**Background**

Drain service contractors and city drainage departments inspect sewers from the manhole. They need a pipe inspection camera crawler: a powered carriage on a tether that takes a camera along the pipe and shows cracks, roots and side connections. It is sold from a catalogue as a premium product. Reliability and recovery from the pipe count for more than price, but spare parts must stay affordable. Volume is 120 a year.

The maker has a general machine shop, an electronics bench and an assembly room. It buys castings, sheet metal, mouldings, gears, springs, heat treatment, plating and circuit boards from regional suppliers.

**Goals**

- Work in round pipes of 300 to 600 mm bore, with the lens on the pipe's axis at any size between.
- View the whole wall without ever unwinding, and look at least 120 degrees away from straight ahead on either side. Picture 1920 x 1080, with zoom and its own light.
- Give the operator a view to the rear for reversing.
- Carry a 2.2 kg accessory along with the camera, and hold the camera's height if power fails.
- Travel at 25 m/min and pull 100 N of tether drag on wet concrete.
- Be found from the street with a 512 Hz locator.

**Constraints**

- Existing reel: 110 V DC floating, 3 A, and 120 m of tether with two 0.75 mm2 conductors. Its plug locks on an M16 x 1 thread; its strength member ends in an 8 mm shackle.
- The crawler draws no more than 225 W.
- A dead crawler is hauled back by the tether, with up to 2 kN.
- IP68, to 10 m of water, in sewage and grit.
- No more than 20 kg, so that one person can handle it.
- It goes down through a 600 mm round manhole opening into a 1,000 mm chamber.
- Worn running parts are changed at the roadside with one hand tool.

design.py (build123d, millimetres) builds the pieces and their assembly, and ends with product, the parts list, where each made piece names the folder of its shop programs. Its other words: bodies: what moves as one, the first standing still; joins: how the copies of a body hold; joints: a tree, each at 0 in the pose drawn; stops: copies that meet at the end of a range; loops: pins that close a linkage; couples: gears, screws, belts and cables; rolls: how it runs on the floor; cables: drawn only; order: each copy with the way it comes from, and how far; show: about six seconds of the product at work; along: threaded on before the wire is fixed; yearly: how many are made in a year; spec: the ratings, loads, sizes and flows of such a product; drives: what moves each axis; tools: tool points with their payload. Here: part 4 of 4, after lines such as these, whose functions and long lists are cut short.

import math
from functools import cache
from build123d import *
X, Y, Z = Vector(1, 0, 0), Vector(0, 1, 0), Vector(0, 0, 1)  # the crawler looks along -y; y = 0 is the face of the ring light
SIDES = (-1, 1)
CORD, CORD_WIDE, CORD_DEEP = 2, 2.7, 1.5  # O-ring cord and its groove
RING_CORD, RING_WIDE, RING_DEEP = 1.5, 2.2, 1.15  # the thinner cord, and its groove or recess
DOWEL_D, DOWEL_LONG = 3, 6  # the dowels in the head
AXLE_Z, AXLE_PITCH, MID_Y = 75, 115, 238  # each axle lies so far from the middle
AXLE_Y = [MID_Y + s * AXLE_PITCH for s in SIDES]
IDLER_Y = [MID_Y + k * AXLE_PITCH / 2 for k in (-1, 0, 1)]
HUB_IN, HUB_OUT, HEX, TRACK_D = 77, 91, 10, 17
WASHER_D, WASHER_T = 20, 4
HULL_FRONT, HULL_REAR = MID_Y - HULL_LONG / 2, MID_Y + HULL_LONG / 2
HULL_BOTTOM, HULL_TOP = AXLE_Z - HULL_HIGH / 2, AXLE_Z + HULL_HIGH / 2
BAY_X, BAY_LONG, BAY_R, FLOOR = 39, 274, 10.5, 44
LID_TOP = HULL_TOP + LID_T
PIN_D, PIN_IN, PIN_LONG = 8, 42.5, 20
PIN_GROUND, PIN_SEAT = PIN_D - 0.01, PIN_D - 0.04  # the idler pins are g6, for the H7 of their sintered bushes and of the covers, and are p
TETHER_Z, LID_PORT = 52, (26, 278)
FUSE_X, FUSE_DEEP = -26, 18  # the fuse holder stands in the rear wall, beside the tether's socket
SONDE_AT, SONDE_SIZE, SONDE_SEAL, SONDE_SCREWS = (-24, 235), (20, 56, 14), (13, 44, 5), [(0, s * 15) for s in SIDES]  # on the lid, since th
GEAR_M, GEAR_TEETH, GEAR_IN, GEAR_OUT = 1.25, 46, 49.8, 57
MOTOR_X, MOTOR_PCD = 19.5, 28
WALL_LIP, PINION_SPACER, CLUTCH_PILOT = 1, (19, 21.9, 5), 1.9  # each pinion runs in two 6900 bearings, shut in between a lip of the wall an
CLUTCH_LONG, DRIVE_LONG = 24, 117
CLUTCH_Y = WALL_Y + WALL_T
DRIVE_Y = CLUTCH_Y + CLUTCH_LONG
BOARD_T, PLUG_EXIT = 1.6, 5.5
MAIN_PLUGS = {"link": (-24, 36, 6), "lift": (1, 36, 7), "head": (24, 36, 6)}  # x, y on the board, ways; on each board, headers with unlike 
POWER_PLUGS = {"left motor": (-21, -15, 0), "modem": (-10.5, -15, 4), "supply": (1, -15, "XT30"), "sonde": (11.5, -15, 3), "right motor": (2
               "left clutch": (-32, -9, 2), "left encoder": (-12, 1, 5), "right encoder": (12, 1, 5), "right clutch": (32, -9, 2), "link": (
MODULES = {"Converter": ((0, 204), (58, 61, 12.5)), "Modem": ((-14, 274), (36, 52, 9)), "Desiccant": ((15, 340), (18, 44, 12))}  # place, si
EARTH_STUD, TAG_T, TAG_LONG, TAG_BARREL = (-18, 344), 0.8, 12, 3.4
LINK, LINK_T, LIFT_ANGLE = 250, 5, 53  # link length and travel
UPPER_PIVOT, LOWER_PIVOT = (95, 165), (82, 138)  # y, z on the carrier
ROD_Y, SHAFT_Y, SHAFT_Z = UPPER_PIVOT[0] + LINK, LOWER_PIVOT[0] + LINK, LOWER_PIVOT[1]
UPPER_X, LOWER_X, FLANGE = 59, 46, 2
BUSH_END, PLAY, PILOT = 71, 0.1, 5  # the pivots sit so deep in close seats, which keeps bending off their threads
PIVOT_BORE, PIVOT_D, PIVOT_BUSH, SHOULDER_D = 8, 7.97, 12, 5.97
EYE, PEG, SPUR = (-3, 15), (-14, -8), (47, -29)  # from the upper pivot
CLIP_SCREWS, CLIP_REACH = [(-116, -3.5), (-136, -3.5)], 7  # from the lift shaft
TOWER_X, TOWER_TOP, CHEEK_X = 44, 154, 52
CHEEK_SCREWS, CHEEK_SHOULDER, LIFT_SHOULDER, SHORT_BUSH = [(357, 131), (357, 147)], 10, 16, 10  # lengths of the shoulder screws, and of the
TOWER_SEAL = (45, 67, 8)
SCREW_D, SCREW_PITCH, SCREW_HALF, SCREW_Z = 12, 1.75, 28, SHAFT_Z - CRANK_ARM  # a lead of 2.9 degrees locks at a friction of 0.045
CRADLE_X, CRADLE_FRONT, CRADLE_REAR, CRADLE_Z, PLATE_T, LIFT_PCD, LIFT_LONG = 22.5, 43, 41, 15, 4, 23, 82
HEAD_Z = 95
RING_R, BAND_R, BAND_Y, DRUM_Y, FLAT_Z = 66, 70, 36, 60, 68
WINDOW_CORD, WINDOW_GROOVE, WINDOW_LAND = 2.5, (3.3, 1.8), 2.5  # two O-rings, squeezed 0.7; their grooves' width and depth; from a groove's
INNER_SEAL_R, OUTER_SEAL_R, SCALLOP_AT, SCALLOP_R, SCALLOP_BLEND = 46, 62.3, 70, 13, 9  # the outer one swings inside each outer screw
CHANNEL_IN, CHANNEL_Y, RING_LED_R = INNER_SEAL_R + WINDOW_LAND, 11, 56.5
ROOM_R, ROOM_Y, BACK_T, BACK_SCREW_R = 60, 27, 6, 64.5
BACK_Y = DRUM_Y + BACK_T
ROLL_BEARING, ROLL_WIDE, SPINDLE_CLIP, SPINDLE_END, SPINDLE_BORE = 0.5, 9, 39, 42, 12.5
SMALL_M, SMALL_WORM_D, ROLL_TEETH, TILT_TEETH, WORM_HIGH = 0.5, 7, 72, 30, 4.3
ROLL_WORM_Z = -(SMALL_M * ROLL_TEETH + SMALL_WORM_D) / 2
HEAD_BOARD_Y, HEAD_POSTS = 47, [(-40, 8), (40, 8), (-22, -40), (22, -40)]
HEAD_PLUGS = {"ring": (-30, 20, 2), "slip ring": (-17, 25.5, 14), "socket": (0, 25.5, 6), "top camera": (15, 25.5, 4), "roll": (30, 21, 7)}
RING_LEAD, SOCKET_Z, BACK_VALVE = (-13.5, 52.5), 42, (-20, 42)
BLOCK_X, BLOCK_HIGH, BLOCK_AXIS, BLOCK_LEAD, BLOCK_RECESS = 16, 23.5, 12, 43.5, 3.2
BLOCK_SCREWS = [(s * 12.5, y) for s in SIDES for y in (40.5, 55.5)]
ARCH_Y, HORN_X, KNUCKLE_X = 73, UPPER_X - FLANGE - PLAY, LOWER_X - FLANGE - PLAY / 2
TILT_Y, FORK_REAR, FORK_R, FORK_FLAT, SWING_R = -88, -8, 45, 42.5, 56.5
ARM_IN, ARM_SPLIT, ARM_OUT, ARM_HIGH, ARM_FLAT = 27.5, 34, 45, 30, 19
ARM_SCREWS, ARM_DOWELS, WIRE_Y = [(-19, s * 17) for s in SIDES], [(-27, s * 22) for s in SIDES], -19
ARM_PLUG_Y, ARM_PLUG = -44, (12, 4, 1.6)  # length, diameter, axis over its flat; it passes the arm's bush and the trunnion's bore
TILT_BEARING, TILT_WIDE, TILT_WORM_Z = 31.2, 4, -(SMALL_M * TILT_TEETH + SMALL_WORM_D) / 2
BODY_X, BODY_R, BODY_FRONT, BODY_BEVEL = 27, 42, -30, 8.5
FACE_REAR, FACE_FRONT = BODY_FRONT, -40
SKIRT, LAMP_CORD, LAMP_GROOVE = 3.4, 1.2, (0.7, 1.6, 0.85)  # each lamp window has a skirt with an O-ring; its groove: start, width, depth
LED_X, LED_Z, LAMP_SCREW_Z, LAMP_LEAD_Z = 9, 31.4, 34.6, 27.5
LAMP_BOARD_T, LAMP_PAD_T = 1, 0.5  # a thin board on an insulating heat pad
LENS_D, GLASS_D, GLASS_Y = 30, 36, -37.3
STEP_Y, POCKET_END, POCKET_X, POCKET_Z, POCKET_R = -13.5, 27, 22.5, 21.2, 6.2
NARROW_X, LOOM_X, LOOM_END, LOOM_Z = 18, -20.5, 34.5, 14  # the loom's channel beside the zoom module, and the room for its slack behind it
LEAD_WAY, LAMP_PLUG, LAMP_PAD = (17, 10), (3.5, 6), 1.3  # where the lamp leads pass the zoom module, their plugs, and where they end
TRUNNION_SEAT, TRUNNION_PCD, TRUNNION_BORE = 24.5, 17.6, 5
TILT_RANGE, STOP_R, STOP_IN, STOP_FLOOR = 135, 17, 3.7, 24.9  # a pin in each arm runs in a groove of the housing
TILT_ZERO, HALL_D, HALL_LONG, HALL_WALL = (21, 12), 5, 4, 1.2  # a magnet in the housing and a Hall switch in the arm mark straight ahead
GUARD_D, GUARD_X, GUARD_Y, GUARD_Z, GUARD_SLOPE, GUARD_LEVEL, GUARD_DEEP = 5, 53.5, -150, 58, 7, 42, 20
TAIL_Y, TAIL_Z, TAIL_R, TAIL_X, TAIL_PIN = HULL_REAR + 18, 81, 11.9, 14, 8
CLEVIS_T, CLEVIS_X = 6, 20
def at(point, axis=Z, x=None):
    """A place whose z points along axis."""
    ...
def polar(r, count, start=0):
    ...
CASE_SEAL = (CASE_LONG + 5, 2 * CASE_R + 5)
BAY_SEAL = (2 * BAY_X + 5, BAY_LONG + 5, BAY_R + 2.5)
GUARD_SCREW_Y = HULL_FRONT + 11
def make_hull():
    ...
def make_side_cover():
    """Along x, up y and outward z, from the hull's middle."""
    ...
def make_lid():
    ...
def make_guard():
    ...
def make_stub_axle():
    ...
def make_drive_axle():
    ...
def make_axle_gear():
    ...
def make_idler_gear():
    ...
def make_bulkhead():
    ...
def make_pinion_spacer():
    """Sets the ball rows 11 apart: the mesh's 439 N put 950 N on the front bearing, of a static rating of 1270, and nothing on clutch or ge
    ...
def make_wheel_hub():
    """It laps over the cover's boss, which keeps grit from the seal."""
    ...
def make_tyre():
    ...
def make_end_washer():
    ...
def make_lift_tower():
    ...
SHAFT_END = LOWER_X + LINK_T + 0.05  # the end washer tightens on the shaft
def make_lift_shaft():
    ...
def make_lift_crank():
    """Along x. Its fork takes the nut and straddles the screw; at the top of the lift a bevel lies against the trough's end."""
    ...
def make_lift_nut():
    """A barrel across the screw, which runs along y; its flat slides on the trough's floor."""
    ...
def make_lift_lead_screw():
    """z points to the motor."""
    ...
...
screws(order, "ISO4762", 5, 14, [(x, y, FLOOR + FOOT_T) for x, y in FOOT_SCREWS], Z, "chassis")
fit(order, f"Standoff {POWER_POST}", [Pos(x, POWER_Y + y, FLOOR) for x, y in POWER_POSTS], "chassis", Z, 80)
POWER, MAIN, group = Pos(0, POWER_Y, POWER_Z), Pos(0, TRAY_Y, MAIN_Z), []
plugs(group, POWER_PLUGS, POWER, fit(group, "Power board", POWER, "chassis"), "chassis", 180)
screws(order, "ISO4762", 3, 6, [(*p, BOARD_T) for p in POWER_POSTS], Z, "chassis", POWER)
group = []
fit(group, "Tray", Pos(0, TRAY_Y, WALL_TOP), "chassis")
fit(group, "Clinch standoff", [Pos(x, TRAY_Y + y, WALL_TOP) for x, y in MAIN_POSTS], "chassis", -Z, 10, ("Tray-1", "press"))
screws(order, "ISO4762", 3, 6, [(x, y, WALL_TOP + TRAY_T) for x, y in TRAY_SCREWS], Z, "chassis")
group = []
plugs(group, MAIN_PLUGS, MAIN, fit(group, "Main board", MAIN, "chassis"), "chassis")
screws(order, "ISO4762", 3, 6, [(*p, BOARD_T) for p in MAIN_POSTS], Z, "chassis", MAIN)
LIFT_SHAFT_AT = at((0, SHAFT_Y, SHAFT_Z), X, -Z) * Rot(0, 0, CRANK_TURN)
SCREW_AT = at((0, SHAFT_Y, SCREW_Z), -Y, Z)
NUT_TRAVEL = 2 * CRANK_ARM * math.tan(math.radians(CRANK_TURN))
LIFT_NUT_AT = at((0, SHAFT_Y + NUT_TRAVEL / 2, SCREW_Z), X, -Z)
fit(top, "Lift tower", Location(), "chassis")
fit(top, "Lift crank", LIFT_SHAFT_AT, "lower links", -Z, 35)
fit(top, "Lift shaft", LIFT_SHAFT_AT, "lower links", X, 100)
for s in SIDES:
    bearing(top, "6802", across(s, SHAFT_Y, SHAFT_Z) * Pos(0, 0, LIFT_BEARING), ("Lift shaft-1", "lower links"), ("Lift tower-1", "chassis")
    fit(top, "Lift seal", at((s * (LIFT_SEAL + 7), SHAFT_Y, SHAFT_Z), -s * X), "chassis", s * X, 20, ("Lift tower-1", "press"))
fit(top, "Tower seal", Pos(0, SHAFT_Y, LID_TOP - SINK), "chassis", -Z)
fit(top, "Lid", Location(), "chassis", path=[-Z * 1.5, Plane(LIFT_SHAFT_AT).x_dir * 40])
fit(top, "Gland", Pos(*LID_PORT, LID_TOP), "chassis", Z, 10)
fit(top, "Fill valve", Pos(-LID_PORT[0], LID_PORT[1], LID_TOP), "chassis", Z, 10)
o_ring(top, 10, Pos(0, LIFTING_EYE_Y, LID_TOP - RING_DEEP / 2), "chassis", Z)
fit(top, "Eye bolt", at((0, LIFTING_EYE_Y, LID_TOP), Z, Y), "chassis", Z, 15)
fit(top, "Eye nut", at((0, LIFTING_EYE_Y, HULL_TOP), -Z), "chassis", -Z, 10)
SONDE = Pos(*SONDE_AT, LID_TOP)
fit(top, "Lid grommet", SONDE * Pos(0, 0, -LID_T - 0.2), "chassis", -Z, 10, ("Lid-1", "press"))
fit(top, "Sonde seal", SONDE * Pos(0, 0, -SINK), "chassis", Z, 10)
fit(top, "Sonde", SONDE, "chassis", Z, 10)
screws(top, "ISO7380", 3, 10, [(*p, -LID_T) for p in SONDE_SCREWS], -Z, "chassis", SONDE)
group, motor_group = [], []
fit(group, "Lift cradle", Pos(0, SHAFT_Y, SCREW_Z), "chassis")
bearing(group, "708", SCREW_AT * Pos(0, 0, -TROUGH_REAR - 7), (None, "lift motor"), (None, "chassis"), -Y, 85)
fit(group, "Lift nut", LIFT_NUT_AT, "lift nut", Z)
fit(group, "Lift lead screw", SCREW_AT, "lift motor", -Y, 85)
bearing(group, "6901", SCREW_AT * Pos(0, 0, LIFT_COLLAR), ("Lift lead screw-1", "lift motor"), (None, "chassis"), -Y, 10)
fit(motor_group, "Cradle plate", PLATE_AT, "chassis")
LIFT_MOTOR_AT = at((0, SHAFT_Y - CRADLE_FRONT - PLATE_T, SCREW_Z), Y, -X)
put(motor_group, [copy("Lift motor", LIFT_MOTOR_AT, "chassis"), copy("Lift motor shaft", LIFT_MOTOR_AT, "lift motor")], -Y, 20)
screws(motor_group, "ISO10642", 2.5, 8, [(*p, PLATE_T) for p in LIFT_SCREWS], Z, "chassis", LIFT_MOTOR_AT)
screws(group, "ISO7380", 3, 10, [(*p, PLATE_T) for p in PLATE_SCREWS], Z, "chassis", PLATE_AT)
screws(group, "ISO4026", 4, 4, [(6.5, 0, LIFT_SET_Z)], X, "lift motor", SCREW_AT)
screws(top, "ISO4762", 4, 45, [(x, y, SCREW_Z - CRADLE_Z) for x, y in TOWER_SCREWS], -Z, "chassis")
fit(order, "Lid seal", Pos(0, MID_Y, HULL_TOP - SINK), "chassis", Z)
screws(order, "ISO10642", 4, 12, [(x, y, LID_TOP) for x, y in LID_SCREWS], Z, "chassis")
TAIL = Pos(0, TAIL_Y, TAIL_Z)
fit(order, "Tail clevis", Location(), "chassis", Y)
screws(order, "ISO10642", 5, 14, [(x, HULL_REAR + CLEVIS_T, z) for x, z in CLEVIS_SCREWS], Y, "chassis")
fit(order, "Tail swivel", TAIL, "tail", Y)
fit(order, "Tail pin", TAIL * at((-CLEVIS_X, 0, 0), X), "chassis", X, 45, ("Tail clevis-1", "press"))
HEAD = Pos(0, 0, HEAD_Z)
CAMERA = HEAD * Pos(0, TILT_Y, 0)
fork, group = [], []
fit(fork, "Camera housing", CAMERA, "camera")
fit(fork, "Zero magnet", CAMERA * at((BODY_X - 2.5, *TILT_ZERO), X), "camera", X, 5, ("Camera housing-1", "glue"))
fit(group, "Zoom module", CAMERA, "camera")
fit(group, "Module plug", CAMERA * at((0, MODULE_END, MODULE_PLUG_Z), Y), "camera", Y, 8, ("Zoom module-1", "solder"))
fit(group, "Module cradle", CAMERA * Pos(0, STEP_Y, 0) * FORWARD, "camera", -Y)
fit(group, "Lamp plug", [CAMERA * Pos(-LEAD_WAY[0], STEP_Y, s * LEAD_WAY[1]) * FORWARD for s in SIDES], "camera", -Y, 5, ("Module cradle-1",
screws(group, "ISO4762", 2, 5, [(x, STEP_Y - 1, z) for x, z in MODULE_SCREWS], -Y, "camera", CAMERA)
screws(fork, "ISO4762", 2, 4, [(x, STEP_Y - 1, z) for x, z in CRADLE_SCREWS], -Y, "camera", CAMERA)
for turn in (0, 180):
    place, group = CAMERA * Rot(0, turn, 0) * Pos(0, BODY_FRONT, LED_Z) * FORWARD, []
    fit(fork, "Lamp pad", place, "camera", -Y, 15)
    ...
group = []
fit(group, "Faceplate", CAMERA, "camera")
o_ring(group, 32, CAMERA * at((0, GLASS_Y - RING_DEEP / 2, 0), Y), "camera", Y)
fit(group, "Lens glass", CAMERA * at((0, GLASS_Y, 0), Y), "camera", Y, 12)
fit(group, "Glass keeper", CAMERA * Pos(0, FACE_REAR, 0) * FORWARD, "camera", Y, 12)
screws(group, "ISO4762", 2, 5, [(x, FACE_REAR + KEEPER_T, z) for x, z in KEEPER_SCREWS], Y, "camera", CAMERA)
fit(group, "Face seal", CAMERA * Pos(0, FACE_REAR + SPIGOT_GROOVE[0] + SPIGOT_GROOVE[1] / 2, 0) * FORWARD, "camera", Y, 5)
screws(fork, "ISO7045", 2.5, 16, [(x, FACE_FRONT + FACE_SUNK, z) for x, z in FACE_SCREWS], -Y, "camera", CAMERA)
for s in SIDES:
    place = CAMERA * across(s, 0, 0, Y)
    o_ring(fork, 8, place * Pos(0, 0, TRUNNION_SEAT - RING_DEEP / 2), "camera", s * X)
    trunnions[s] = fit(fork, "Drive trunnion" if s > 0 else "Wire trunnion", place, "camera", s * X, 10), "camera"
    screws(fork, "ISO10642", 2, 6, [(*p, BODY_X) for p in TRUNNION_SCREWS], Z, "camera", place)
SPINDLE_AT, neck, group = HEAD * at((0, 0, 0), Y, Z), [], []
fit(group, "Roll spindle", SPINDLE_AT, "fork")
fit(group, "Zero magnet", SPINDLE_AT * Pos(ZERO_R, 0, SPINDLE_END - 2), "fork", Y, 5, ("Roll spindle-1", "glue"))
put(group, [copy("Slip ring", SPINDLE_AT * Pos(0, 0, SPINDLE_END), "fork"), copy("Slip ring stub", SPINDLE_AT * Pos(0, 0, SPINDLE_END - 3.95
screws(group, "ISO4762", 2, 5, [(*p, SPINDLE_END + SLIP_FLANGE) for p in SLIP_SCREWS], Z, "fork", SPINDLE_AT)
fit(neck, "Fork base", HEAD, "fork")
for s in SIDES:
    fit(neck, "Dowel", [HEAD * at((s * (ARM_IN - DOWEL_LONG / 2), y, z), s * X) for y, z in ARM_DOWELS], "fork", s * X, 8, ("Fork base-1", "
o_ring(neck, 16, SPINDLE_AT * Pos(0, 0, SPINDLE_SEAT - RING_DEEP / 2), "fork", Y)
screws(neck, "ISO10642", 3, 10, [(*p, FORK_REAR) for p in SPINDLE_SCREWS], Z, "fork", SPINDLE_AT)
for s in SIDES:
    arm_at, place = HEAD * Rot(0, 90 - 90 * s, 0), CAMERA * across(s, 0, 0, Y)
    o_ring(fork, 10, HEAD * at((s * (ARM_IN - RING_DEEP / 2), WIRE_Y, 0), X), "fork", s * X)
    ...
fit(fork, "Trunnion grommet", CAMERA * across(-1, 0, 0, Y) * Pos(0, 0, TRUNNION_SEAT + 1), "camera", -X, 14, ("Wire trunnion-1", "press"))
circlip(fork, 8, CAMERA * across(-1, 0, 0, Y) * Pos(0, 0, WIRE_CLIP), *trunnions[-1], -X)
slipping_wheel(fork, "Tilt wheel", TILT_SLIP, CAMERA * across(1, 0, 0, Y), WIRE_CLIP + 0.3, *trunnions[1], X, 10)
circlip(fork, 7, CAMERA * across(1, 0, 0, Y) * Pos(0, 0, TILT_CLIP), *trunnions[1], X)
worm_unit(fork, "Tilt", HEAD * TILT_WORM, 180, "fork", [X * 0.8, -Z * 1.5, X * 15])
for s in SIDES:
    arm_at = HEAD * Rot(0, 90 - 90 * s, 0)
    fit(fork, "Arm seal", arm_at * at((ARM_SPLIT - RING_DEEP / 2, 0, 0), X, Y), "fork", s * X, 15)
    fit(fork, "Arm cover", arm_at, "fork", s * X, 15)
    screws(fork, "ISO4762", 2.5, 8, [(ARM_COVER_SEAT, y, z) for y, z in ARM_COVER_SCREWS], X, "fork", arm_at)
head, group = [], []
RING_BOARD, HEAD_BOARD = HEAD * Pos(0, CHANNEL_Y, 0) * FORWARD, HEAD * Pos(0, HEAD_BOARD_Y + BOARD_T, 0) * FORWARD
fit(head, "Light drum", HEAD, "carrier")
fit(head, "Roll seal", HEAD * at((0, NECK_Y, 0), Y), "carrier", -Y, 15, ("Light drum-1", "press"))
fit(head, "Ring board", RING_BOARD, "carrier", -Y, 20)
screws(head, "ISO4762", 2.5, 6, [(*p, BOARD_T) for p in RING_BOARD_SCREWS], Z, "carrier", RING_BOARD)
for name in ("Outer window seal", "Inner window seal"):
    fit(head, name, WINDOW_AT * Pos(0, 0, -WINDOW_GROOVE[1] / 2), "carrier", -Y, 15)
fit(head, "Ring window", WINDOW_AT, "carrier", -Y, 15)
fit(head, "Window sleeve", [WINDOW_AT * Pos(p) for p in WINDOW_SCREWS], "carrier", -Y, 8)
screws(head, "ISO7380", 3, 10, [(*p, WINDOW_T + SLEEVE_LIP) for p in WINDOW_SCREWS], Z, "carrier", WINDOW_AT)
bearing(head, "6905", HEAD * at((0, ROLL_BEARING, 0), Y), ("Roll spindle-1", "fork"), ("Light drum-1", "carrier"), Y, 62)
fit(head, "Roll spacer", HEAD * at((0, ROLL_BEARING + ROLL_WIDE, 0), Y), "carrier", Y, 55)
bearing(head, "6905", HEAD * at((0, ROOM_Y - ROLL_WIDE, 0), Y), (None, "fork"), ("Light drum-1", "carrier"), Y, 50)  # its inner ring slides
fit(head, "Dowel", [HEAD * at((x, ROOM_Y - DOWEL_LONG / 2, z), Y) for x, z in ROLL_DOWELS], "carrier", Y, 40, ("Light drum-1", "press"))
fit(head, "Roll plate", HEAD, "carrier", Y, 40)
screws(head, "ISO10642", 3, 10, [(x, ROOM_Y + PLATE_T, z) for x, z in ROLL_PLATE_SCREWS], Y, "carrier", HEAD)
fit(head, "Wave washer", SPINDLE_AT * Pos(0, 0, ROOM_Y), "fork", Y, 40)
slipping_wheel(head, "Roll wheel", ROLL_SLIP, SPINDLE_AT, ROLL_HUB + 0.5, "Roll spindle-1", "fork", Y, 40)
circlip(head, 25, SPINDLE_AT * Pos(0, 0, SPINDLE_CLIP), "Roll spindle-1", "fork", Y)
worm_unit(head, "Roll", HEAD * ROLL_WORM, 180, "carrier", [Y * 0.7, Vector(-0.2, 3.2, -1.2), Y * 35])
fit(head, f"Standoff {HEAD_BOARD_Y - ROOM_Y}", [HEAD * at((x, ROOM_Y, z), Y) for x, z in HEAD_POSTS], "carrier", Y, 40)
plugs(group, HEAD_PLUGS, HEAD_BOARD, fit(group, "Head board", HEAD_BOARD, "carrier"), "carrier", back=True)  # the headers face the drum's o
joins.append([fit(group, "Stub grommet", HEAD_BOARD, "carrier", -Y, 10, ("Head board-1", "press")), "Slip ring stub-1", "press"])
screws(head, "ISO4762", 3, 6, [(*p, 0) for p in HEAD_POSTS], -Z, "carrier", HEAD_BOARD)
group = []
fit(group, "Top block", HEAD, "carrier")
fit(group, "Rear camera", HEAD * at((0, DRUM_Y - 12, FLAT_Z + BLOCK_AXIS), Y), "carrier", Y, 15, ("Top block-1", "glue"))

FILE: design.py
fit(group, "Block grommet", HEAD * Pos(0, BLOCK_LEAD, FLAT_Z + 0.2), "carrier", -Z, 10, ("Top block-1", "press"))
o_ring(group, 6, HEAD * Pos(0, BLOCK_LEAD, FLAT_Z + RING_DEEP / 2), "carrier", -Z)
mount(head, "top block", group, Z)
fit(head, "Lock washer", [HEAD * Pos(x, y, FLAT_Z + BLOCK_HIGH) for x, y in BLOCK_SCREWS], "carrier", Z, 5)
screws(head, "ISO4762", 3, 30, [(x, y, FLAT_Z + BLOCK_HIGH + 0.8) for x, y in BLOCK_SCREWS], Z, "carrier", HEAD)
group = []
fit(group, "Drum cover", HEAD, "carrier")
o_ring(group, 116.5, HEAD * at((0, DRUM_Y - 4.5 + CORD_WIDE / 2, 0), Y), "carrier", -Y, CORD)
SOCKET_AT = HEAD * at((0, BACK_Y, SOCKET_Z), Y, Z)
fit(group, "Head socket", SOCKET_AT, "carrier", Y, 10)
fit(group, "Fill valve", HEAD * at((BACK_VALVE[0], BACK_Y, BACK_VALVE[1]), Y, Z), "carrier", Y, 10)
mount(head, "drum cover", group, Y, 15)
screws(head, "ISO10642", 4, 12, [(x, BACK_Y, z) for x, z in BACK_SCREWS[4:]], Y, "carrier", HEAD)
fit(head, "Carrier", HEAD, "carrier", Y)
screws(head, "ISO4762", 4, 20, [(x, ARCH_Y, z) for x, z in BACK_SCREWS[:4]], Y, "carrier", HEAD)

# Links, head, wheels and guard
for s in SIDES:
    fit(order, "Rear cheek", link_plane(s, CHEEK_X, ROD_Y, UPPER_PIVOT[1]), "chassis", s * X, 15)
    fit(order, f"Shoulder screw {CHEEK_SHOULDER}", [at((s * (CHEEK_X + LINK_T), y, z), s * X) for y, z in CHEEK_SCREWS], "chassis", s * X, 22)
    group = []
    link = fit(group, "Lower link", link_plane(s, LOWER_X, SHAFT_Y, SHAFT_Z), "lower links")
    fit(group, "Short bush", across(s, *LOWER_PIVOT) * Pos(0, 0, LOWER_X - FLANGE), "lower links", -s * X, 12, (link, "press"))
    if s > 0:
        fit(group, "Cable clip", [at((LOWER_X, SHAFT_Y + y, SHAFT_Z + z), -X, Y) for y, z in CLIP_SCREWS], "lower links", -X, 10)
        screws(group, "ISO7380", 3, 6, [(LOWER_X - 1.2, SHAFT_Y + y, SHAFT_Z + z) for y, z in CLIP_SCREWS], -X, "lower links")
    mount(order, f"{HAND[s]} lower link", group, s * X)
    place = across(s, SHAFT_Y, SHAFT_Z) * Pos(0, 0, SHAFT_END)
    fit(order, "End washer", place, "lower links", s * X, 15)
    screws(order, "ISO10642", 6, 16, [(0, 0, WASHER_T)], Z, "lower links", place)
mount(order, "head", head, -Y, 60)
fit(order, "Head plug", SOCKET_AT, "carrier", Y, 10)
fit(order, "Tie rod", across(1, ROD_Y, UPPER_PIVOT[1]), "chassis", X, 150)
for s in SIDES:
    body, group = f"{HAND[s]} upper link", []
    pivots = {"carrier": across(s, *UPPER_PIVOT), "chassis": across(s, ROD_Y, UPPER_PIVOT[1])}
    fit(order, f"Shoulder screw {LIFT_SHOULDER}", across(s, *LOWER_PIVOT) * Pos(0, 0, KNUCKLE_X + SHORT_BUSH + PLAY), "carrier", s * X, 28)
    fit(order, "Pivot stud", pivots["carrier"], "carrier", s * X, 15)
    link = fit(group, "Upper link", link_plane(s, UPPER_X, *UPPER_PIVOT), body)
    fit(group, "Long bush", [p * Pos(0, 0, UPPER_X - FLANGE) for p in pivots.values()], body, -s * X, 16, (link, "press"))
    fit(group, "Peg", at((s * (UPPER_X + LINK_T), UPPER_PIVOT[0] + PEG[0], UPPER_PIVOT[1] + PEG[1]), s * X), body, s * X, 10, (link, "stake"))
    mount(order, body, group, s * X)
    for holder, place in pivots.items():
        fit(order, "Nut", place * Pos(0, 0, NUT_X), holder, s * X, 12)
        fit(order, "Dome nut", place * Pos(0, 0, NUT_X + NUT_HIGH), holder, s * X, 8)
tyres = {}
for (s, y), (axle_copy, body) in axles.items():
    place, group = across(s, y, AXLE_Z), []
    wheel = fit(group, "Wheel hub", place, body)
    tyres[s, y] = fit(group, "Tyre", place, body, s * X, 40, (wheel, "overmould"))
    mount(order, body.replace("axle", "wheel"), group, s * X)
    fit(order, "End washer", place * Pos(0, 0, HUB_OUT), body, s * X, 25)
    screws(order, "ISO10642", 6, 16, [(0, 0, HUB_OUT + WASHER_T)], Z, body, place)
fit(order, "Guard", Location(), "chassis", path=[-Y * (GUARD_DEEP + 2), -Z * 30, -Y * 250])
screws(order, "ISO4026", 4, 6, [(s * GUARD_X, GUARD_SCREW_Y, GUARD_LEVEL - GUARD_D / 2 - 6) for s in SIDES], -Z, "chassis")

# ---- Motion ----


def hinge(name, on, moves, point, axis, span=None, **more):
    return {"name": name, "type": "hinge", "on": on, "moves": moves, "at": tuple(point), "axis": tuple(axis), **({"range": span} if span else {}), **more}


def couple(follows, drive, ratio, follower, driver):
    return {"follows": follows, "drive": drive, "ratio": ratio, "between": [follower, driver]}


joints, couples = [], []
for s in SIDES:
    hand = HAND[s]
    train = [(f"{hand} drive", axles[s, AXLE_Y[0]][1], AXLE_Y[0], gears[s, AXLE_Y[0]])]
    train += [(f"{hand} {row} idler", f"{hand} {row} idler", y, idlers[s, y]) for row, y in zip(IDLER_ROWS, IDLER_Y)]
    train.append((f"{hand} rear axle", axles[s, AXLE_Y[1]][1], AXLE_Y[1], gears[s, AXLE_Y[1]]))
    joints += [hinge(name, "chassis", body, (s * GEAR_OUT, y, AXLE_Z), X) for name, body, y, gear in train]
    couples += [couple(b[0], a[0], -1, b[3], a[3]) for a, b in zip(train, train[1:])]
    joints.append(hinge(f"{hand} motor", "chassis", f"{hand} motor", (s * MOTOR_X, CLUTCH_Y, AXLE_Z), Y))  # the clutch counts as shut
    couples.append(couple(f"{hand} motor", f"{hand} drive", -s, pinions[s], mitres[s]))
joints += [
    hinge("lift", "chassis", "lower links", (0, SHAFT_Y, SHAFT_Z), -X, [0, LIFT_ANGLE]),
    hinge("carrier", "lower links", "carrier", (0, *LOWER_PIVOT), X, [0, LIFT_ANGLE]),
    *[hinge(f"{HAND[s]} upper link", "chassis", f"{HAND[s]} upper link", (s * UPPER_X, ROD_Y, UPPER_PIVOT[1]), -X, [0, LIFT_ANGLE]) for s in SIDES],
    {"name": "lift nut", "type": "slide", "on": "chassis", "moves": "lift nut", "at": tuple(LIFT_NUT_AT.position), "axis": tuple(-Y), "range": [0, NUT_TRAVEL]},
    hinge("lift motor", "chassis", "lift motor", SCREW_AT.position, -Y),
    hinge("head roll", "carrier", "fork", HEAD.position, Y),
    hinge("roll motor", "carrier", "roll motor", (HEAD * ROLL_WORM).position, X),
    hinge("head tilt", "fork", "camera", CAMERA.position, -X, [-TILT_RANGE, TILT_RANGE]),
    hinge("tilt motor", "fork", "tilt motor", (HEAD * TILT_WORM).position, Y),
    hinge("tail", "chassis", "tail", TAIL.position, X, [0, 90]),
]
couples += [couple("lift motor", "lift nut", -360 / SCREW_PITCH, "Lift lead screw-1", "Lift nut-1"), couple("roll motor", "head roll", ROLL_TEETH, "Head worm-2", "Roll wheel-1"),
            couple("tilt motor", "head tilt", TILT_TEETH, "Head worm-1", "Tilt wheel-1")]

# ---- Cables ----


def lead(d, colour, *corners):
    """A cable round its corners, bent to 3.5 diameters; a body's name holds for the points after it."""
    spots = []
    for corner in corners:
        if isinstance(corner, str):
            body = corner
        else:
            spots.append((body, Vector(corner)))
    ways = [(b[1] - a[1]).normalized() for a, b in zip(spots, spots[1:])]
    through = [(*spots[0], ways[0])]
    for (body, point), before, after in zip(spots[1:], ways, ways[1:]):
        back = 3.5 * d * math.tan(math.radians(before.get_angle(after)) / 2)
        through += [(body, point - before * back, before), (body, point + after * back, after)] if back > 0.3 else [(body, point, before)]
    through.append((*spots[-1], ways[-1]))
    return {"d": d, "finish": f"{colour} rubber", "through": [(body, tuple(point), tuple(way)) for body, point, way in through]}


def outlet(table, name, board_place, out=0, turn=0, back=False):
    """Where the wires leave a board's plug, or so far in front of it."""
    # The wires come out on top and bend over; they are drawn from the plug's side
    x, y, ways = table[name]
    return (plug_place(board_place, x, y, turn, back) * Pos(0, PLUG_SIZE[ways][1] / 2 + out, PLUG_EXIT)).position


def power(name, out=0):
    return outlet(POWER_PLUGS, name, POWER, out, 180)


def main(name, out=0):
    return outlet(MAIN_PLUGS, name, MAIN, out)


def drum(name, out=0, turn=0):
    return outlet(HEAD_PLUGS, name, HEAD_BOARD, out, turn, True)


def on_head(*points):
    return [Vector(p) + Z * HEAD_Z for p in points]


def in_camera(*points):
    return on_head(*[Vector(p) + Y * TILT_Y for p in points])


def to_lamp(s, pole):
    """A lamp wire, paired with one of the thermistor's, from its plug beside the zoom module, round the lens, to the upper or lower lamp board."""
    (x, z), apart, pad = LEAD_WAY, pole * CORE / 2, pole * LAMP_PAD
    way = [(apart - x, STEP_Y - LAMP_PLUG[1], z), (apart - x, apart - 25.5, z), (-10, apart - 22.5, 16.5 - apart), (pad, apart - 18.5, 18 - 2 * apart), (pad, -23, LAMP_LEAD_Z), (pad, BODY_FRONT - LAMP_PAD_T, LAMP_LEAD_Z)]
    return [(u, y, s * v) for u, y, v in way]


def module_plug(s, z=0):
    """Where the wires leave the zoom module's plug, on its left or right."""
    return s * MODULE_PLUG[0] / 2, MODULE_END + 4, MODULE_PLUG_Z + z


def to_lamp_plug(s):
    """The four cores of the upper or lower lamp leave the loom at the module's plug, and are taped along the module's side."""
    (x, z), start = LEAD_WAY, module_plug(-1, s * CORE)
    return in_camera(start, (-x, start[1], s * z), (-x, STEP_Y, s * z))

def camera_loom():
    """From the zoom module through the trunnion, whose bush grips it, into a loose coil in the left arm. The coil takes the tilt as 1% of bending, between radii of 11.5 and 15.5."""
    spoke = lambda angle: Vector(0, *polar(1, 1, angle)[0])
    centre, start, steps = Vector(COIL_X, TILT_Y, HEAD_Z), 270 - 360 * COIL_TURNS, round(8 * COIL_TURNS)
    x, y, z = module_plug(1)
    loom = lead(LOOM_D, "blue", "camera", *in_camera((x, y, z), (13, y, z), (13, y + 3, -11), (-NARROW_X, y + 4, 0), (-NARROW_X, 0, 0), (COIL_X + COIL_BEND, 0, 0)))
    coil = [("camera", centre + spoke(start - 45) * COIL_BEND, spoke(start - 45)), ("camera", centre + (spoke(start - 45) * 2 + spoke(start + 45)) * COIL_BEND, spoke(start + 45))]
    for k in range(steps + 1):
        r = COIL_R + (COIL_BEND * (1 + math.sqrt(2)) - COIL_R) * max(0, 1 - k / 4)
        coil.append(("fork" if k else "camera", centre + X * (arm_plug(-1, -1)[0] - COIL_X) * k / steps + spoke(start + 45 * k) * r, spoke(start + 45 * k + 90)))
    coil.append(("fork", *on_head(arm_plug(-1, -1)), Y))
    loom["through"] += [(body, tuple(point), tuple(way)) for body, point, way in coil]
    return loom


def arm_plug(s, end, out=0, z=0):
    """The front (-1) or rear end of the plug in an arm, or so far from it."""
    return s * (ARM_SPLIT + ARM_PLUG[2]), ARM_PLUG_Y + end * (ARM_PLUG[0] / 2 + out), z


def module_end(name, s):
    (x, y), size = MODULES[name]
    return y + s * size[1] / 2


MOTOR_END, LIFT_END, PLUG_Y = DRIVE_Y + DRIVE_LONG, LIFT_MOTOR_AT.position.Y - LIFT_LONG, HEAD_BOARD_Y + BOARD_T + PLUG_EXIT
CLIPS = [Vector(LOWER_X - 3.1, SHAFT_Y + y, SHAFT_Z + z + CLIP_REACH) for y, z in CLIP_SCREWS]
CORE, POLES = 0.7, {-1: "red", 1: "black"}  # single wires of AWG 28
MOTOR_LEADS = {"red": -0.8, "grey": 0.8}  # a motor's twin lead lies beside its encoder's
LOOM_D, COIL_X, COIL_R, COIL_BEND, COIL_TURNS = 2, -42.3, 13, 6.3, 2.75  # a high-flex loom: video coax, supply, zoom control, lamps and thermistors

# The head cable's arch over the lid and its bow behind the drum are the slack that the raised lift takes up.
ARCH_Z = 174
head_cable = lead(5, "black", "chassis", (*LID_PORT, HULL_TOP), (*LID_PORT, LID_TOP + 19), (*LID_PORT, ARCH_Z), (LID_PORT[0], LID_PORT[1] - 18, ARCH_Z))
head_cable["through"] += [(body, tuple(point), tuple(way)) for body, point, way in (
    ("lower links", CLIPS[0] + Y * 4, -Y), ("lower links", CLIPS[1] - Y * 4, -Y), ("lower links", (10, 168, CLIPS[1].Z), -X),
    ("carrier", (-18, 144, HEAD_Z + SOCKET_Z), -Y), ("carrier", (0, BACK_Y + 44, HEAD_Z + SOCKET_Z), -Y))]

# Rails: 110 V DC, 3 A from the reel, floating and with an insulation monitor; the tether's screen earths the hull; the reel's stop button cuts the tether and with it every drive; 4 A fuse in the rear wall.
#   With every limit reached the converter takes 212 W: 2.2 A, which leaves 98 V after 120 m of 2 x 0.75 mm2 (5.6 ohm).
#   24 V, 10 A from the converter to the power board; a slow 2 A fuse there guards the link cable.
#   A TVS diode there clamps what the braking wheel motors feed back; the controller measures the rail, and from 27 V it slows the wheels.
#   On the main board a quick 1.6 A fuse in a holder guards the head cable (0.9 A, and 1.4 with both motors stalled); on the head board, lamps and cameras have a 0.63 A fuse each, ahead of slip ring and 1 A plugs.
#   5 V, 0.5 A is made on each of the three control boards; 12 V, 2 A on the head board.
# The CAN bus joins these boards and passes the head plug; each has a TVS array at the header that feeds its transceiver.
# Power board: one H-bridge (limited to 2.8 A) and one encoder input for each drive motor, a low-side switch for each clutch (0.25 A), the sonde, CAN to the modem.
# Main board: H-bridge and encoder input of the lift motor (limited to 0.64 A), tilt and pressure sensors.
# Head board: H-bridges and encoder inputs of the roll and tilt motors (0.5 and 0.35 A), Hall switch for the roll's zero, pressure sensor, ring light, rear camera;
#   through the slip ring it feeds the tilt motor, the Hall switch for the tilt's zero, the zoom module and, with a constant 0.67 A, the two lamp boards in series.
#   A thermistor on each lamp board comes back the same way; the head board dims the lamps from 50 C, which keeps the zoom module within its rating.
# Ring board and lamp boards get their twin leads and plugs on the bench. The leads to the lid and to the drum cover lie in loops, so that these lift 150 off with all plugs in.
cables = [
    lead(2, "red", "chassis", (0, HULL_REAR - 6.5, 55), (0, 366, 55), (FUSE_X + 2, 366, 54), (FUSE_X + 2, HULL_REAR - FUSE_DEEP, 54)),
    lead(2, "red", "chassis", (FUSE_X + 1, HULL_REAR - FUSE_DEEP, 49.5), (FUSE_X + 1, 325, 49.5), (-18, 310, 49), (-18, module_end("Modem", 1), 49)),
    lead(2, "black", "chassis", (0, HULL_REAR - 6.5, 50), (0, 360, 50), (-14, 310, 49), (-14, module_end("Modem", 1), 49)),
    lead(2, "green and yellow", "chassis", (-4, HULL_REAR - 6.5, TETHER_Z), (-4, 371, TETHER_Z), *[(EARTH_STUD[0], EARTH_STUD[1] + TAG_LONG + out, FLOOR + TAG_BARREL / 2) for out in (6, 0)]),
    lead(3, "red", "chassis", (-14, module_end("Modem", -1), 49), (-14, module_end("Converter", 1), 49)),
    lead(3, "red", "chassis", (8.5, module_end("Converter", 1), 50), (8.5, 256, 50), (0, 286, 63), power("supply", 16), power("supply")),
    lead(2, "blue", "chassis", (-3, 292, 53), (-3, 292, 61), (-3, 307, 61), power("modem", 8), power("modem")),
    lead(1.5, "yellow", "chassis", SONDE.position, (*SONDE_AT, 98), (-33, 262, 98), (-33, 366, 96), (-20, 366, 80), (21, 366, 80), (21, 335, 81), (26, 308, 81), (11.5, 308, 68), power("sonde", 8), power("sonde")),
    *[lead(3, "red", "chassis", power(f"{HAND[s]} motor"), power(f"{HAND[s]} motor", power("supply").Y - MOTOR_END)) for s in SIDES],
    *[lead(2, "grey", "chassis", power(f"{HAND[s]} encoder"), power(f"{HAND[s]} encoder", 4), (s * 12, 329, 76), (s * 12, 313, 80), (s * 12, MOTOR_END, 80)) for s in SIDES],
    *[lead(1.5, "yellow", "chassis", power(f"{HAND[s]} clutch"), power(f"{HAND[s]} clutch", 12), (s * 34.5, 308, 90), (s * 33.3, 202, 88.8), (s * 33.3, DRIVE_Y - 1, 88.8)) for s in SIDES],
    lead(3, "grey", "chassis", power("link"), power("link", 11), (-27, 336, 105), (-29, 235, 106), main("link", 17), main("link")),
    lead(2, "grey", "chassis", main("lift"), main("lift", 8), (-15, 191, 108.5), (-13, 174, 115), (-13, 118, 115), (-34, 118, 115), (-34, LIFT_END + 4, 114), (-8.3, LIFT_END + 4, 113)),
    lead(3, "grey", "chassis", main("head"), main("head", 10), (18, 215, 98), (18, 265, 98), (36, 265, 114), (36, 205, 114), (24, 205, 95.5), (*LID_PORT, 97), (*LID_PORT, HULL_TOP)),  # the head cable's cores, without its sheath
    head_cable,
    lead(3, "grey", "carrier", drum("socket", 0, 180), *on_head((0, PLUG_Y, 12), (28, 57, 8), (28, 57, -28), (-42, 57, -28), (-42, 57, 26), (-26, 56, 43), (0, 41, 45), (0, BACK_Y - 6.5, 45))),
    lead(1.2, "blue", "carrier", drum("top camera"), drum("top camera", 10), *on_head((0, BLOCK_LEAD, 55), (0, BLOCK_LEAD, FLAT_Z + BLOCK_AXIS), (0, DRUM_Y - 12, FLAT_Z + BLOCK_AXIS))),
    lead(2, "yellow", "carrier", drum("ring"), drum("ring", 11), *on_head((-30, 39, 34), *[(RING_LEAD[0], y, RING_LEAD[1]) for y in (ROOM_Y + 5, CHANNEL_Y)])),
    *[lead(1.5, colour, "carrier", *[drum("roll", out, 180) + X * apart for out in (0, 6 - apart)], *on_head((53.5, PLUG_Y, 5 + apart), (53.5, ROLL_WORM.position.Y - apart, 5 + apart), (48, ROLL_WORM.position.Y - apart, ROLL_WORM_Z + 7.2)))
      for colour, apart in MOTOR_LEADS.items()],
    lead(2, "grey", "carrier", drum("slip ring", 0, 180), drum("slip ring", 9, 180), *on_head((0, 58, 0), (0, STUB_END, 0))),
    *[lead(2, "grey", "fork", *on_head((s * 1.5, SPINDLE_END - SLIP_LONG, 0), (s * 1.5, WIRE_Y, 0), (s * 40, WIRE_Y, 0), arm_plug(s, 1, 4), arm_plug(s, 1))) for s in SIDES],
    *[lead(1.5, colour, "fork", *on_head(*[Vector(p) + X * apart for p in (arm_plug(1, -1), arm_plug(1, -1, 6), arm_plug(1, -1, 7, TILT_WORM_Z + 5.5))])) for colour, apart in MOTOR_LEADS.items()],
    *[lead(CORE, colour, "fork", *[p + Z * k * CORE for p in on_head(arm_plug(1, -1, 0, 1.6), arm_plug(1, -1, 4, 1.6)) + in_camera((38, *TILT_ZERO), (ARM_IN + HALL_WALL + HALL_LONG, *TILT_ZERO))])
      for k, colour in {**POLES, 0: "yellow"}.items()],
    camera_loom(),
    *[lead(1.2, "yellow", "camera", *to_lamp_plug(s)) for s in SIDES],
    *[lead(CORE, colour, "camera", *in_camera(*to_lamp(s, s * pole))) for s in SIDES for pole, colour in POLES.items()],
]

if __name__ == "__main__":
    assembly = Compound(children=[
        *[place * make_hull() for place in places["Hull"]],  # Hull
        *[place * make_side_cover() for place in places["Side cover"]],  # Side cover
        *[place * make_lid() for place in places["Lid"]],  # Lid
        *[place * make_guard() for place in places["Guard"]],  # Guard
        *[place * make_stub_axle() for place in places["Stub axle"]],  # Stub axle
        *[place * make_drive_axle() for place in places["Drive axle"]],  # Drive axle
        *[place * make_axle_gear() for place in places["Axle gear"]],  # Axle gear
        *[place * make_idler_gear() for place in places["Idler gear"]],  # Idler gear
        *[place * make_bulkhead() for place in places["Bulkhead"]],  # Bulkhead
        *[place * make_pinion_spacer() for place in places["Pinion spacer"]],  # Pinion spacer
        *[place * make_wheel_hub() for place in places["Wheel hub"]],  # Wheel hub
        *[place * make_tyre() for place in places["Tyre"]],  # Tyre
        *[place * make_end_washer() for place in places["End washer"]],  # End washer
        *[place * make_lift_tower() for place in places["Lift tower"]],  # Lift tower
        *[place * make_lift_shaft() for place in places["Lift shaft"]],  # Lift shaft
        *[place * make_lift_crank() for place in places["Lift crank"]],  # Lift crank
        *[place * make_lift_nut() for place in places["Lift nut"]],  # Lift nut
        *[place * make_lift_lead_screw() for place in places["Lift lead screw"]],  # Lift lead screw
        *[place * make_lift_cradle() for place in places["Lift cradle"]],  # Lift cradle
        *[place * make_cradle_plate() for place in places["Cradle plate"]],  # Cradle plate
        *[place * make_upper_link() for place in places["Upper link"]],  # Upper link
        *[place * make_lower_link() for place in places["Lower link"]],  # Lower link
        *[place * make_rear_cheek() for place in places["Rear cheek"]],  # Rear cheek
        *[place * make_tie_rod() for place in places["Tie rod"]],  # Tie rod
        *[place * make_pivot_stud() for place in places["Pivot stud"]],  # Pivot stud
        *[place * make_peg() for place in places["Peg"]],  # Peg
        *[place * make_carrier() for place in places["Carrier"]],  # Carrier
        *[place * make_light_drum() for place in places["Light drum"]],  # Light drum
        *[place * make_ring_window() for place in places["Ring window"]],  # Ring window
        *[place * make_window_sleeve() for place in places["Window sleeve"]],  # Window sleeve
        *[place * make_roll_spacer() for place in places["Roll spacer"]],  # Roll spacer
        *[place * make_drum_cover() for place in places["Drum cover"]],  # Drum cover
        *[place * make_top_block() for place in places["Top block"]],  # Top block
        *[place * make_roll_spindle() for place in places["Roll spindle"]],  # Roll spindle
        *[place * make_roll_plate() for place in places["Roll plate"]],  # Roll plate
        *[place * make_roll_wheel() for place in places["Roll wheel"]],  # Roll wheel
        *[place * make_tilt_wheel() for place in places["Tilt wheel"]],  # Tilt wheel
        *[place * make_head_worm() for place in places["Head worm"]],  # Head worm
        *[place * make_motor_frame() for place in places["Motor frame"]],  # Motor frame
        *[place * make_worm_pillow() for place in places["Worm pillow"]],  # Worm pillow
        *[place * make_fork_base() for place in places["Fork base"]],  # Fork base
        *[place * make_fork_arm() for place in places["Fork arm"]],  # Fork arm
        *[place * make_arm_cover() for place in places["Arm cover"]],  # Arm cover
        *[place * make_seal_washer() for place in places["Seal washer"]],  # Seal washer
        *[place * make_drive_trunnion() for place in places["Drive trunnion"]],  # Drive trunnion
        *[place * make_wire_trunnion() for place in places["Wire trunnion"]],  # Wire trunnion
        *[place * make_camera_housing() for place in places["Camera housing"]],  # Camera housing
        *[place * make_faceplate() for place in places["Faceplate"]],  # Faceplate
        *[place * make_lamp_window() for place in places["Lamp window"]],  # Lamp window
        *[place * make_lamp_pad() for place in places["Lamp pad"]],  # Lamp pad
        *[place * make_glass_keeper() for place in places["Glass keeper"]],  # Glass keeper
        *[place * make_module_cradle() for place in places["Module cradle"]],  # Module cradle
        *[place * make_tail_clevis() for place in places["Tail clevis"]],  # Tail clevis
        *[place * make_tail_swivel() for place in places["Tail swivel"]],  # Tail swivel
        *[place * make_tray() for place in places["Tray"]],  # Tray
        *[place * make_main_board() for place in places["Main board"]],  # Main board
        *[place * make_power_board() for place in places["Power board"]],  # Power board
        *[place * make_head_board() for place in places["Head board"]],  # Head board
        *[place * make_ring_board() for place in places["Ring board"]],  # Ring board
        *[place * make_lamp_board() for place in places["Lamp board"]],  # Lamp board
        *[place * make_drive_motor() for place in places["Drive motor"]],  # Drive motor
        *[place * make_motor_shaft(8, 16, 7) for place in places["Drive motor shaft"]],  # Drive motor shaft
        *[place * make_lift_motor() for place in places["Lift motor"]],  # Lift motor
        *[place * make_motor_shaft(6, 16, 5.5) for place in places["Lift motor shaft"]],  # Lift motor shaft
        *[place * make_roll_motor() for place in places["Roll motor"]],  # Roll motor
        *[place * make_motor_shaft(3, 10, 2.5) for place in places["Roll motor shaft"]],  # Roll motor shaft
        *[place * make_tilt_motor() for place in places["Tilt motor"]],  # Tilt motor
        *[place * make_motor_shaft(3, 10, 2.5) for place in places["Tilt motor shaft"]],  # Tilt motor shaft
        *[place * make_clutch() for place in places["Clutch"]],  # Clutch
        *[place * make_clutch_hub() for place in places["Clutch hub"]],  # Clutch hub
        *[place * make_mitre_gear() for place in places["Mitre gear"]],  # Mitre gear
        *[place * make_slip_ring() for place in places["Slip ring"]],  # Slip ring
        *[place * make_ring(0, STUB_D, STUB_END - SPINDLE_END + 3.95) for place in places["Slip ring stub"]],  # Slip ring stub
        *[place * make_shaft_seal(TRACK_D, 28) for place in places["Axle seal"]],  # Axle seal
        *[place * make_shaft_seal(15, 24) for place in places["Lift seal"]],  # Lift seal
        *[place * make_shaft_seal(28, 40) for place in places["Roll seal"]],  # Roll seal
        *[place * make_ring(0, PIN_GROUND, PIN_LONG, 0.6) for place in places["Idler pin"]],  # Idler pin
        *[place * make_pull_dowel() for place in places["Foot dowel"]],  # Foot dowel
        *[place * make_ring(10.05, 16, WALL_LIP) for place in places["Pinion shim"]],  # Pinion shim
        *[place * make_tilt_seal() for place in places["Tilt seal"]],  # Tilt seal
        *[place * make_wave_washer() for place in places["Wave washer"]],  # Wave washer
        *[place * make_ring(0, DOWEL_D, DOWEL_LONG, 0.3) for place in places["Stop pin"]],  # Stop pin
        *[place * make_ring(0, DOWEL_D, DOWEL_LONG, 0.3) for place in places["Dowel"]],  # Dowel
        *[place * make_ring(0, TAIL_PIN, 2 * CLEVIS_X, 0.8) for place in places["Tail pin"]],  # Tail pin

        *[place * make_tolerance_ring(*ROLL_SLIP) for place in places["Tolerance ring 25"]],  # Tolerance ring 25
        *[place * make_tolerance_ring(*TILT_SLIP) for place in places["Tolerance ring 7"]],  # Tolerance ring 7
        *[place * make_ring(0, 3, 2) for place in places["Zero magnet"]],  # Zero magnet
        *[place * make_ring(0, HALL_D - 0.05, HALL_LONG, 0.3) for place in places["Tilt sensor"]],  # Tilt sensor
        *[place * make_line_plug() for place in places["Arm plug"]],  # Arm plug
        *[place * make_module_plug() for place in places["Module plug"]],  # Module plug
        *[place * make_ring(0, *LAMP_PLUG, 0.15) for place in places["Lamp plug"]],  # Lamp plug
        *[place * make_earth_tag() for place in places["Earth tag"]],  # Earth tag
        *[place * make_stub_grommet() for place in places["Stub grommet"]],  # Stub grommet
        *[place * make_bush(PIN_D, 12, 10) for place in places["Idler bush"]],  # Idler bush
        *[place * make_bush(PIVOT_BORE, PIVOT_BUSH, 14, 16) for place in places["Long bush"]],  # Long bush
        *[place * make_bush(6, 10, SHORT_BUSH, 14) for place in places["Short bush"]],  # Short bush
        *[place * make_shoulder_screw(CHEEK_SHOULDER) for place in places["Shoulder screw 10"]],  # Shoulder screw 10
        *[place * make_shoulder_screw(LIFT_SHOULDER) for place in places["Shoulder screw 16"]],  # Shoulder screw 16
        *[place * make_flange_nut() for place in places["Nut"]],  # Nut
        *[place * make_nut(2, 4, 1.6) for place in places["Worm nut"]],  # Worm nut
        *[place * make_nut(8, 13, 6.8) for place in places["Eye nut"]],  # Eye nut
        *[place * make_eye_bolt() for place in places["Eye bolt"]],  # Eye bolt
        *[place * make_dome_nut() for place in places["Dome nut"]],  # Dome nut
        *[place * make_ring(3.1, 6.2, 0.8) for place in places["Lock washer"]],  # Lock washer
        *[place * make_cable_clip() for place in places["Cable clip"]],  # Cable clip
        *[place * make_ring(6, 8, 8, 0.3) for place in places["Arm grommet"]],  # Arm grommet
        *[place * make_ring(LOOM_D, TRUNNION_BORE, 10) for place in places["Trunnion grommet"]],  # Trunnion grommet
        *[place * make_ring(4, 5, 6) for place in places["Block grommet"]],  # Block grommet
        *[place * make_ring(4, 5, 6) for place in places["Lid grommet"]],  # Lid grommet
        *[place * make_ring(3, 4.2, 8) for place in places["Clinch standoff"]],  # Clinch standoff
        *[place * make_standoff(16) for place in places["Standoff 16"]],  # Standoff 16
        *[place * make_standoff(20) for place in places["Standoff 20"]],  # Standoff 20
        *[place * make_gland() for place in places["Gland"]],  # Gland
        *[place * make_fill_valve() for place in places["Fill valve"]],  # Fill valve
        *[place * make_socket() for place in places["Head socket"]],  # Head socket
        *[place * make_head_plug() for place in places["Head plug"]],  # Head plug
        *[place * make_tether_socket() for place in places["Tether socket"]],  # Tether socket
        *[place * make_fuse_holder() for place in places["Fuse holder"]],  # Fuse holder
        *[place * make_module("Converter") for place in places["Converter"]],  # Converter
        *[place * make_module("Modem") for place in places["Modem"]],  # Modem
        *[place * make_module("Desiccant") for place in places["Desiccant"]],  # Desiccant
        *[place * make_sonde() for place in places["Sonde"]],  # Sonde
        *[place * make_board_plug(0) for place in places["Power plug"]],  # Power plug
        *[place * make_board_plug("XT30") for place in places["Supply plug"]],  # Supply plug
        *[place * make_board_plug(2) for place in places["Small plug"]],  # Small plug
        *[place * make_board_plug(3) for place in places["Sonde plug"]],  # Sonde plug
        *[place * make_board_plug(4) for place in places["Video plug"]],  # Video plug
        *[place * make_board_plug(5) for place in places["Encoder plug"]],  # Encoder plug
        *[place * make_board_plug(6) for place in places["Signal plug"]],  # Signal plug
        *[place * make_board_plug(7) for place in places["Axis plug"]],  # Axis plug
        *[place * make_board_plug(14) for place in places["Double plug"]],  # Double plug
        *[place * make_zoom_module() for place in places["Zoom module"]],  # Zoom module
        *[place * make_rear_camera() for place in places["Rear camera"]],  # Rear camera
        *[place * make_lamp_led() for place in places["Lamp LED"]],  # Lamp LED
        *[place * make_ring(0, GLASS_D, 2) for place in places["Lens glass"]],  # Lens glass
        *[place * make_cord_ring(*BAY_SEAL) for place in places["Lid seal"]],  # Lid seal
        *[place * make_cord_ring(*CASE_SEAL, CASE_SEAL[1] / 2) for place in places["Side seal"]],  # Side seal
        *[place * make_cord_ring(*TOWER_SEAL) for place in places["Tower seal"]],  # Tower seal
        *[place * make_cord_ring(*SONDE_SEAL) for place in places["Sonde seal"]],  # Sonde seal
        *[place * make_cord_ring(*LAMP_SEAL, LAMP_CORD) for place in places["Lamp seal"]],  # Lamp seal
        *[place * make_cord_ring(*FACE_SEAL, RING_CORD) for place in places["Face seal"]],  # Face seal
        *[place * make_arm_seal() for place in places["Arm seal"]],  # Arm seal
        *[place * make_window_seal() for place in places["Outer window seal"]],  # Outer window seal
        *[place * make_o_ring(2 * INNER_SEAL_R - WINDOW_CORD, WINDOW_CORD) for place in places["Inner window seal"]],  # Inner window seal
        *[place * make_key(4, 8) for place in places["Key 4x8"]],  # Key 4x8
        *[place * make_inner_ring("6001") for place in places["Bearing 6001 inner"]],  # Bearing 6001 inner
        *[place * make_outer_ring("6001") for place in places["Bearing 6001 outer"]],  # Bearing 6001 outer
        *[place * make_inner_ring("6903") for place in places["Bearing 6903 inner"]],  # Bearing 6903 inner
        *[place * make_outer_ring("6903") for place in places["Bearing 6903 outer"]],  # Bearing 6903 outer
        *[place * make_key(4, 10) for place in places["Key 4x10"]],  # Key 4x10
        *[place * make_circlip(10) for place in places["Circlip 10"]],  # Circlip 10
        *[place * make_cap_screw(3, 10) for place in places["Cap screw M3x10"]],  # Cap screw M3x10
        *[place * make_cap_screw(3, 8) for place in places["Cap screw M3x8"]],  # Cap screw M3x8
        *[place * make_cap_screw(4, 6) for place in places["Cap screw M4x6"]],  # Cap screw M4x6
        *[place * make_inner_ring("6900") for place in places["Bearing 6900 inner"]],  # Bearing 6900 inner
        *[place * make_outer_ring("6900") for place in places["Bearing 6900 outer"]],  # Bearing 6900 outer
        *[place * make_cap_screw(3, 50) for place in places["Cap screw M3x50"]],  # Cap screw M3x50
        *[place * make_cap_screw(5, 14) for place in places["Cap screw M5x14"]],  # Cap screw M5x14
        *[place * make_cap_screw(3, 6) for place in places["Cap screw M3x6"]],  # Cap screw M3x6
        *[place * make_inner_ring("6802") for place in places["Bearing 6802 inner"]],  # Bearing 6802 inner
        *[place * make_outer_ring("6802") for place in places["Bearing 6802 outer"]],  # Bearing 6802 outer
        *[place * make_o_ring(10, 1.5) for place in places["O-ring 10"]],  # O-ring 10
        *[place * make_button_screw(3, 10) for place in places["Button screw M3x10"]],  # Button screw M3x10
        *[place * make_inner_ring("708") for place in places["Bearing 708 inner"]],  # Bearing 708 inner
        *[place * make_outer_ring("708") for place in places["Bearing 708 outer"]],  # Bearing 708 outer
        *[place * make_inner_ring("6901") for place in places["Bearing 6901 inner"]],  # Bearing 6901 inner
        *[place * make_outer_ring("6901") for place in places["Bearing 6901 outer"]],  # Bearing 6901 outer
        *[place * make_flat_screw(2.5, 8) for place in places["Flat screw M2.5x8"]],  # Flat screw M2.5x8
        *[place * make_set_screw(4, 4) for place in places["Set screw M4x4"]],  # Set screw M4x4
        *[place * make_cap_screw(4, 45) for place in places["Cap screw M4x45"]],  # Cap screw M4x45
        *[place * make_flat_screw(4, 12) for place in places["Flat screw M4x12"]],  # Flat screw M4x12
        *[place * make_flat_screw(5, 14) for place in places["Flat screw M5x14"]],  # Flat screw M5x14
        *[place * make_cap_screw(2, 5) for place in places["Cap screw M2x5"]],  # Cap screw M2x5
        *[place * make_cap_screw(2, 4) for place in places["Cap screw M2x4"]],  # Cap screw M2x4
        *[place * make_pan_screw(2, 5) for place in places["Pan screw M2x5"]],  # Pan screw M2x5
        *[place * make_o_ring(32, 1.5) for place in places["O-ring 32"]],  # O-ring 32
        *[place * make_pan_screw(2.5, 16) for place in places["Pan screw M2.5x16"]],  # Pan screw M2.5x16
        *[place * make_o_ring(8, 1.5) for place in places["O-ring 8"]],  # O-ring 8
        *[place * make_flat_screw(2, 6) for place in places["Flat screw M2x6"]],  # Flat screw M2x6
        *[place * make_o_ring(16, 1.5) for place in places["O-ring 16"]],  # O-ring 16
        *[place * make_flat_screw(3, 10) for place in places["Flat screw M3x10"]],  # Flat screw M3x10
        *[place * make_flat_screw(4, 14) for place in places["Flat screw M4x14"]],  # Flat screw M4x14
        *[place * make_inner_ring("688") for place in places["Bearing 688 inner"]],  # Bearing 688 inner
        *[place * make_outer_ring("688") for place in places["Bearing 688 outer"]],  # Bearing 688 outer
        *[place * make_circlip(8) for place in places["Circlip 8"]],  # Circlip 8
        *[place * make_circlip(7) for place in places["Circlip 7"]],  # Circlip 7
        *[place * make_cap_screw(1.6, 4) for place in places["Cap screw M1.6x4"]],  # Cap screw M1.6x4
        *[place * make_set_screw(2, 3) for place in places["Set screw M2x3"]],  # Set screw M2x3
        *[place * make_inner_ring("F683") for place in places["Bearing F683 inner"]],  # Bearing F683 inner
        *[place * make_outer_ring("F683") for place in places["Bearing F683 outer"]],  # Bearing F683 outer
        *[place * make_cap_screw(2, 6) for place in places["Cap screw M2x6"]],  # Cap screw M2x6
        *[place * make_cap_screw(2.5, 8) for place in places["Cap screw M2.5x8"]],  # Cap screw M2.5x8
        *[place * make_cap_screw(2.5, 6) for place in places["Cap screw M2.5x6"]],  # Cap screw M2.5x6
        *[place * make_inner_ring("6905") for place in places["Bearing 6905 inner"]],  # Bearing 6905 inner
        *[place * make_outer_ring("6905") for place in places["Bearing 6905 outer"]],  # Bearing 6905 outer
        *[place * make_circlip(25) for place in places["Circlip 25"]],  # Circlip 25
        *[place * make_o_ring(6, 1.5) for place in places["O-ring 6"]],  # O-ring 6
        *[place * make_cap_screw(3, 30) for place in places["Cap screw M3x30"]],  # Cap screw M3x30
        *[place * make_o_ring(116.5, 2) for place in places["O-ring 116.5"]],  # O-ring 116.5
        *[place * make_cap_screw(4, 20) for place in places["Cap screw M4x20"]],  # Cap screw M4x20
        *[place * make_flat_screw(6, 16) for place in places["Flat screw M6x16"]],  # Flat screw M6x16
        *[place * make_button_screw(3, 6) for place in places["Button screw M3x6"]],  # Button screw M3x6
        *[place * make_set_screw(4, 6) for place in places["Set screw M4x6"]],  # Set screw M4x6
    ])

product = {
    "name": "Tethered sewer inspection crawler",
    "yearly": 120,
    "pieces": pieces,
    "bodies": bodies,
    "joins": joins,
    "joints": joints,
    "couples": couples,
    "loops": [{"between": [f"{HAND[s]} upper link", "carrier"], "at": (s * UPPER_X, *UPPER_PIVOT), "axis": tuple(X)} for s in SIDES]
    + [{"between": ["lower links", "lift nut"], "at": tuple(LIFT_NUT_AT.position), "axis": tuple(X), "type": "slot", "along": tuple(Plane(LIFT_SHAFT_AT).x_dir)}],
    "stops": [{"joint": "tail", "at": angle, "between": ["Tail swivel-1", "Tail clevis-1"]} for angle in (0, 90)]
    + [{"joint": "head tilt", "at": s * TILT_RANGE, "between": ["Camera housing-1", "Stop pin-1"]} for s in SIDES]
    + [{"joint": "lift", "at": 0, "between": ["Lower link-1", "Lid-1"]}, {"joint": "lift", "at": LIFT_ANGLE, "between": ["Lift crank-1", "Lift cradle-1"]}],
    "rolls": {"along": (0, -1, 0), "wheels": [[f"{HAND[s]} {row}", tyres[s, y]] for s in SIDES for row, y in (("drive", AXLE_Y[0]), ("rear axle", AXLE_Y[1]))]},
    "drives": [
        *[{"joint": f"{HAND[s]} drive", "by": drive_motors[s], "rated": 5.4, "peak": 5.9, "speed": 420} for s in SIDES],  # 33 m/min; the drivers limit the peak
        {"joint": "lift", "by": ["Lift motor-1", "Lift motor shaft-1"], "rated": 20, "peak": 30, "speed": 4},  # 0.6 N m at an efficiency of 0.3 is 645 N on the nut, on an arm of 35
        {"joint": "head roll", "by": ["Roll motor-1", "Roll motor shaft-1"], "rated": 1, "peak": 1.2, "speed": 45},  # 0.035 N m x 72 x 0.4; the wheel slips at the peak
        {"joint": "head tilt", "by": ["Tilt motor-1", "Tilt motor shaft-1"], "rated": 0.45, "peak": 0.5, "speed": 40},  # 0.04 N m x 30 x 0.4; the wheel slips at the peak
    ],
    "tools": [{"on": "Carrier-1", "at": (0, BACK_Y, HEAD_Z), "payload_kg": 2.2}, {"on": "Faceplate-1", "at": (0, TILT_Y + FACE_FRONT, HEAD_Z), "payload_kg": 0}],
    "cables": cables,
    "order": order,
    "show": [{"move": {"roll": 250}, "seconds": 1.5}, {"light": True, "seconds": 0.3}, {"move": {"lift": LIFT_ANGLE}, "seconds": 1.5}, {"move": {"head tilt": 90}, "seconds": 1},
             {"move": {"head roll": 360}, "seconds": 2}, {"move": {"head tilt": 0, "lift": 0, "tail": 60}, "seconds": 1.2}],
    "spec": {"grams": 18000, "volts": 110, "watts": 225, "ip": 68, "mates": [["Tether socket-1", "M16x1"]]},
}
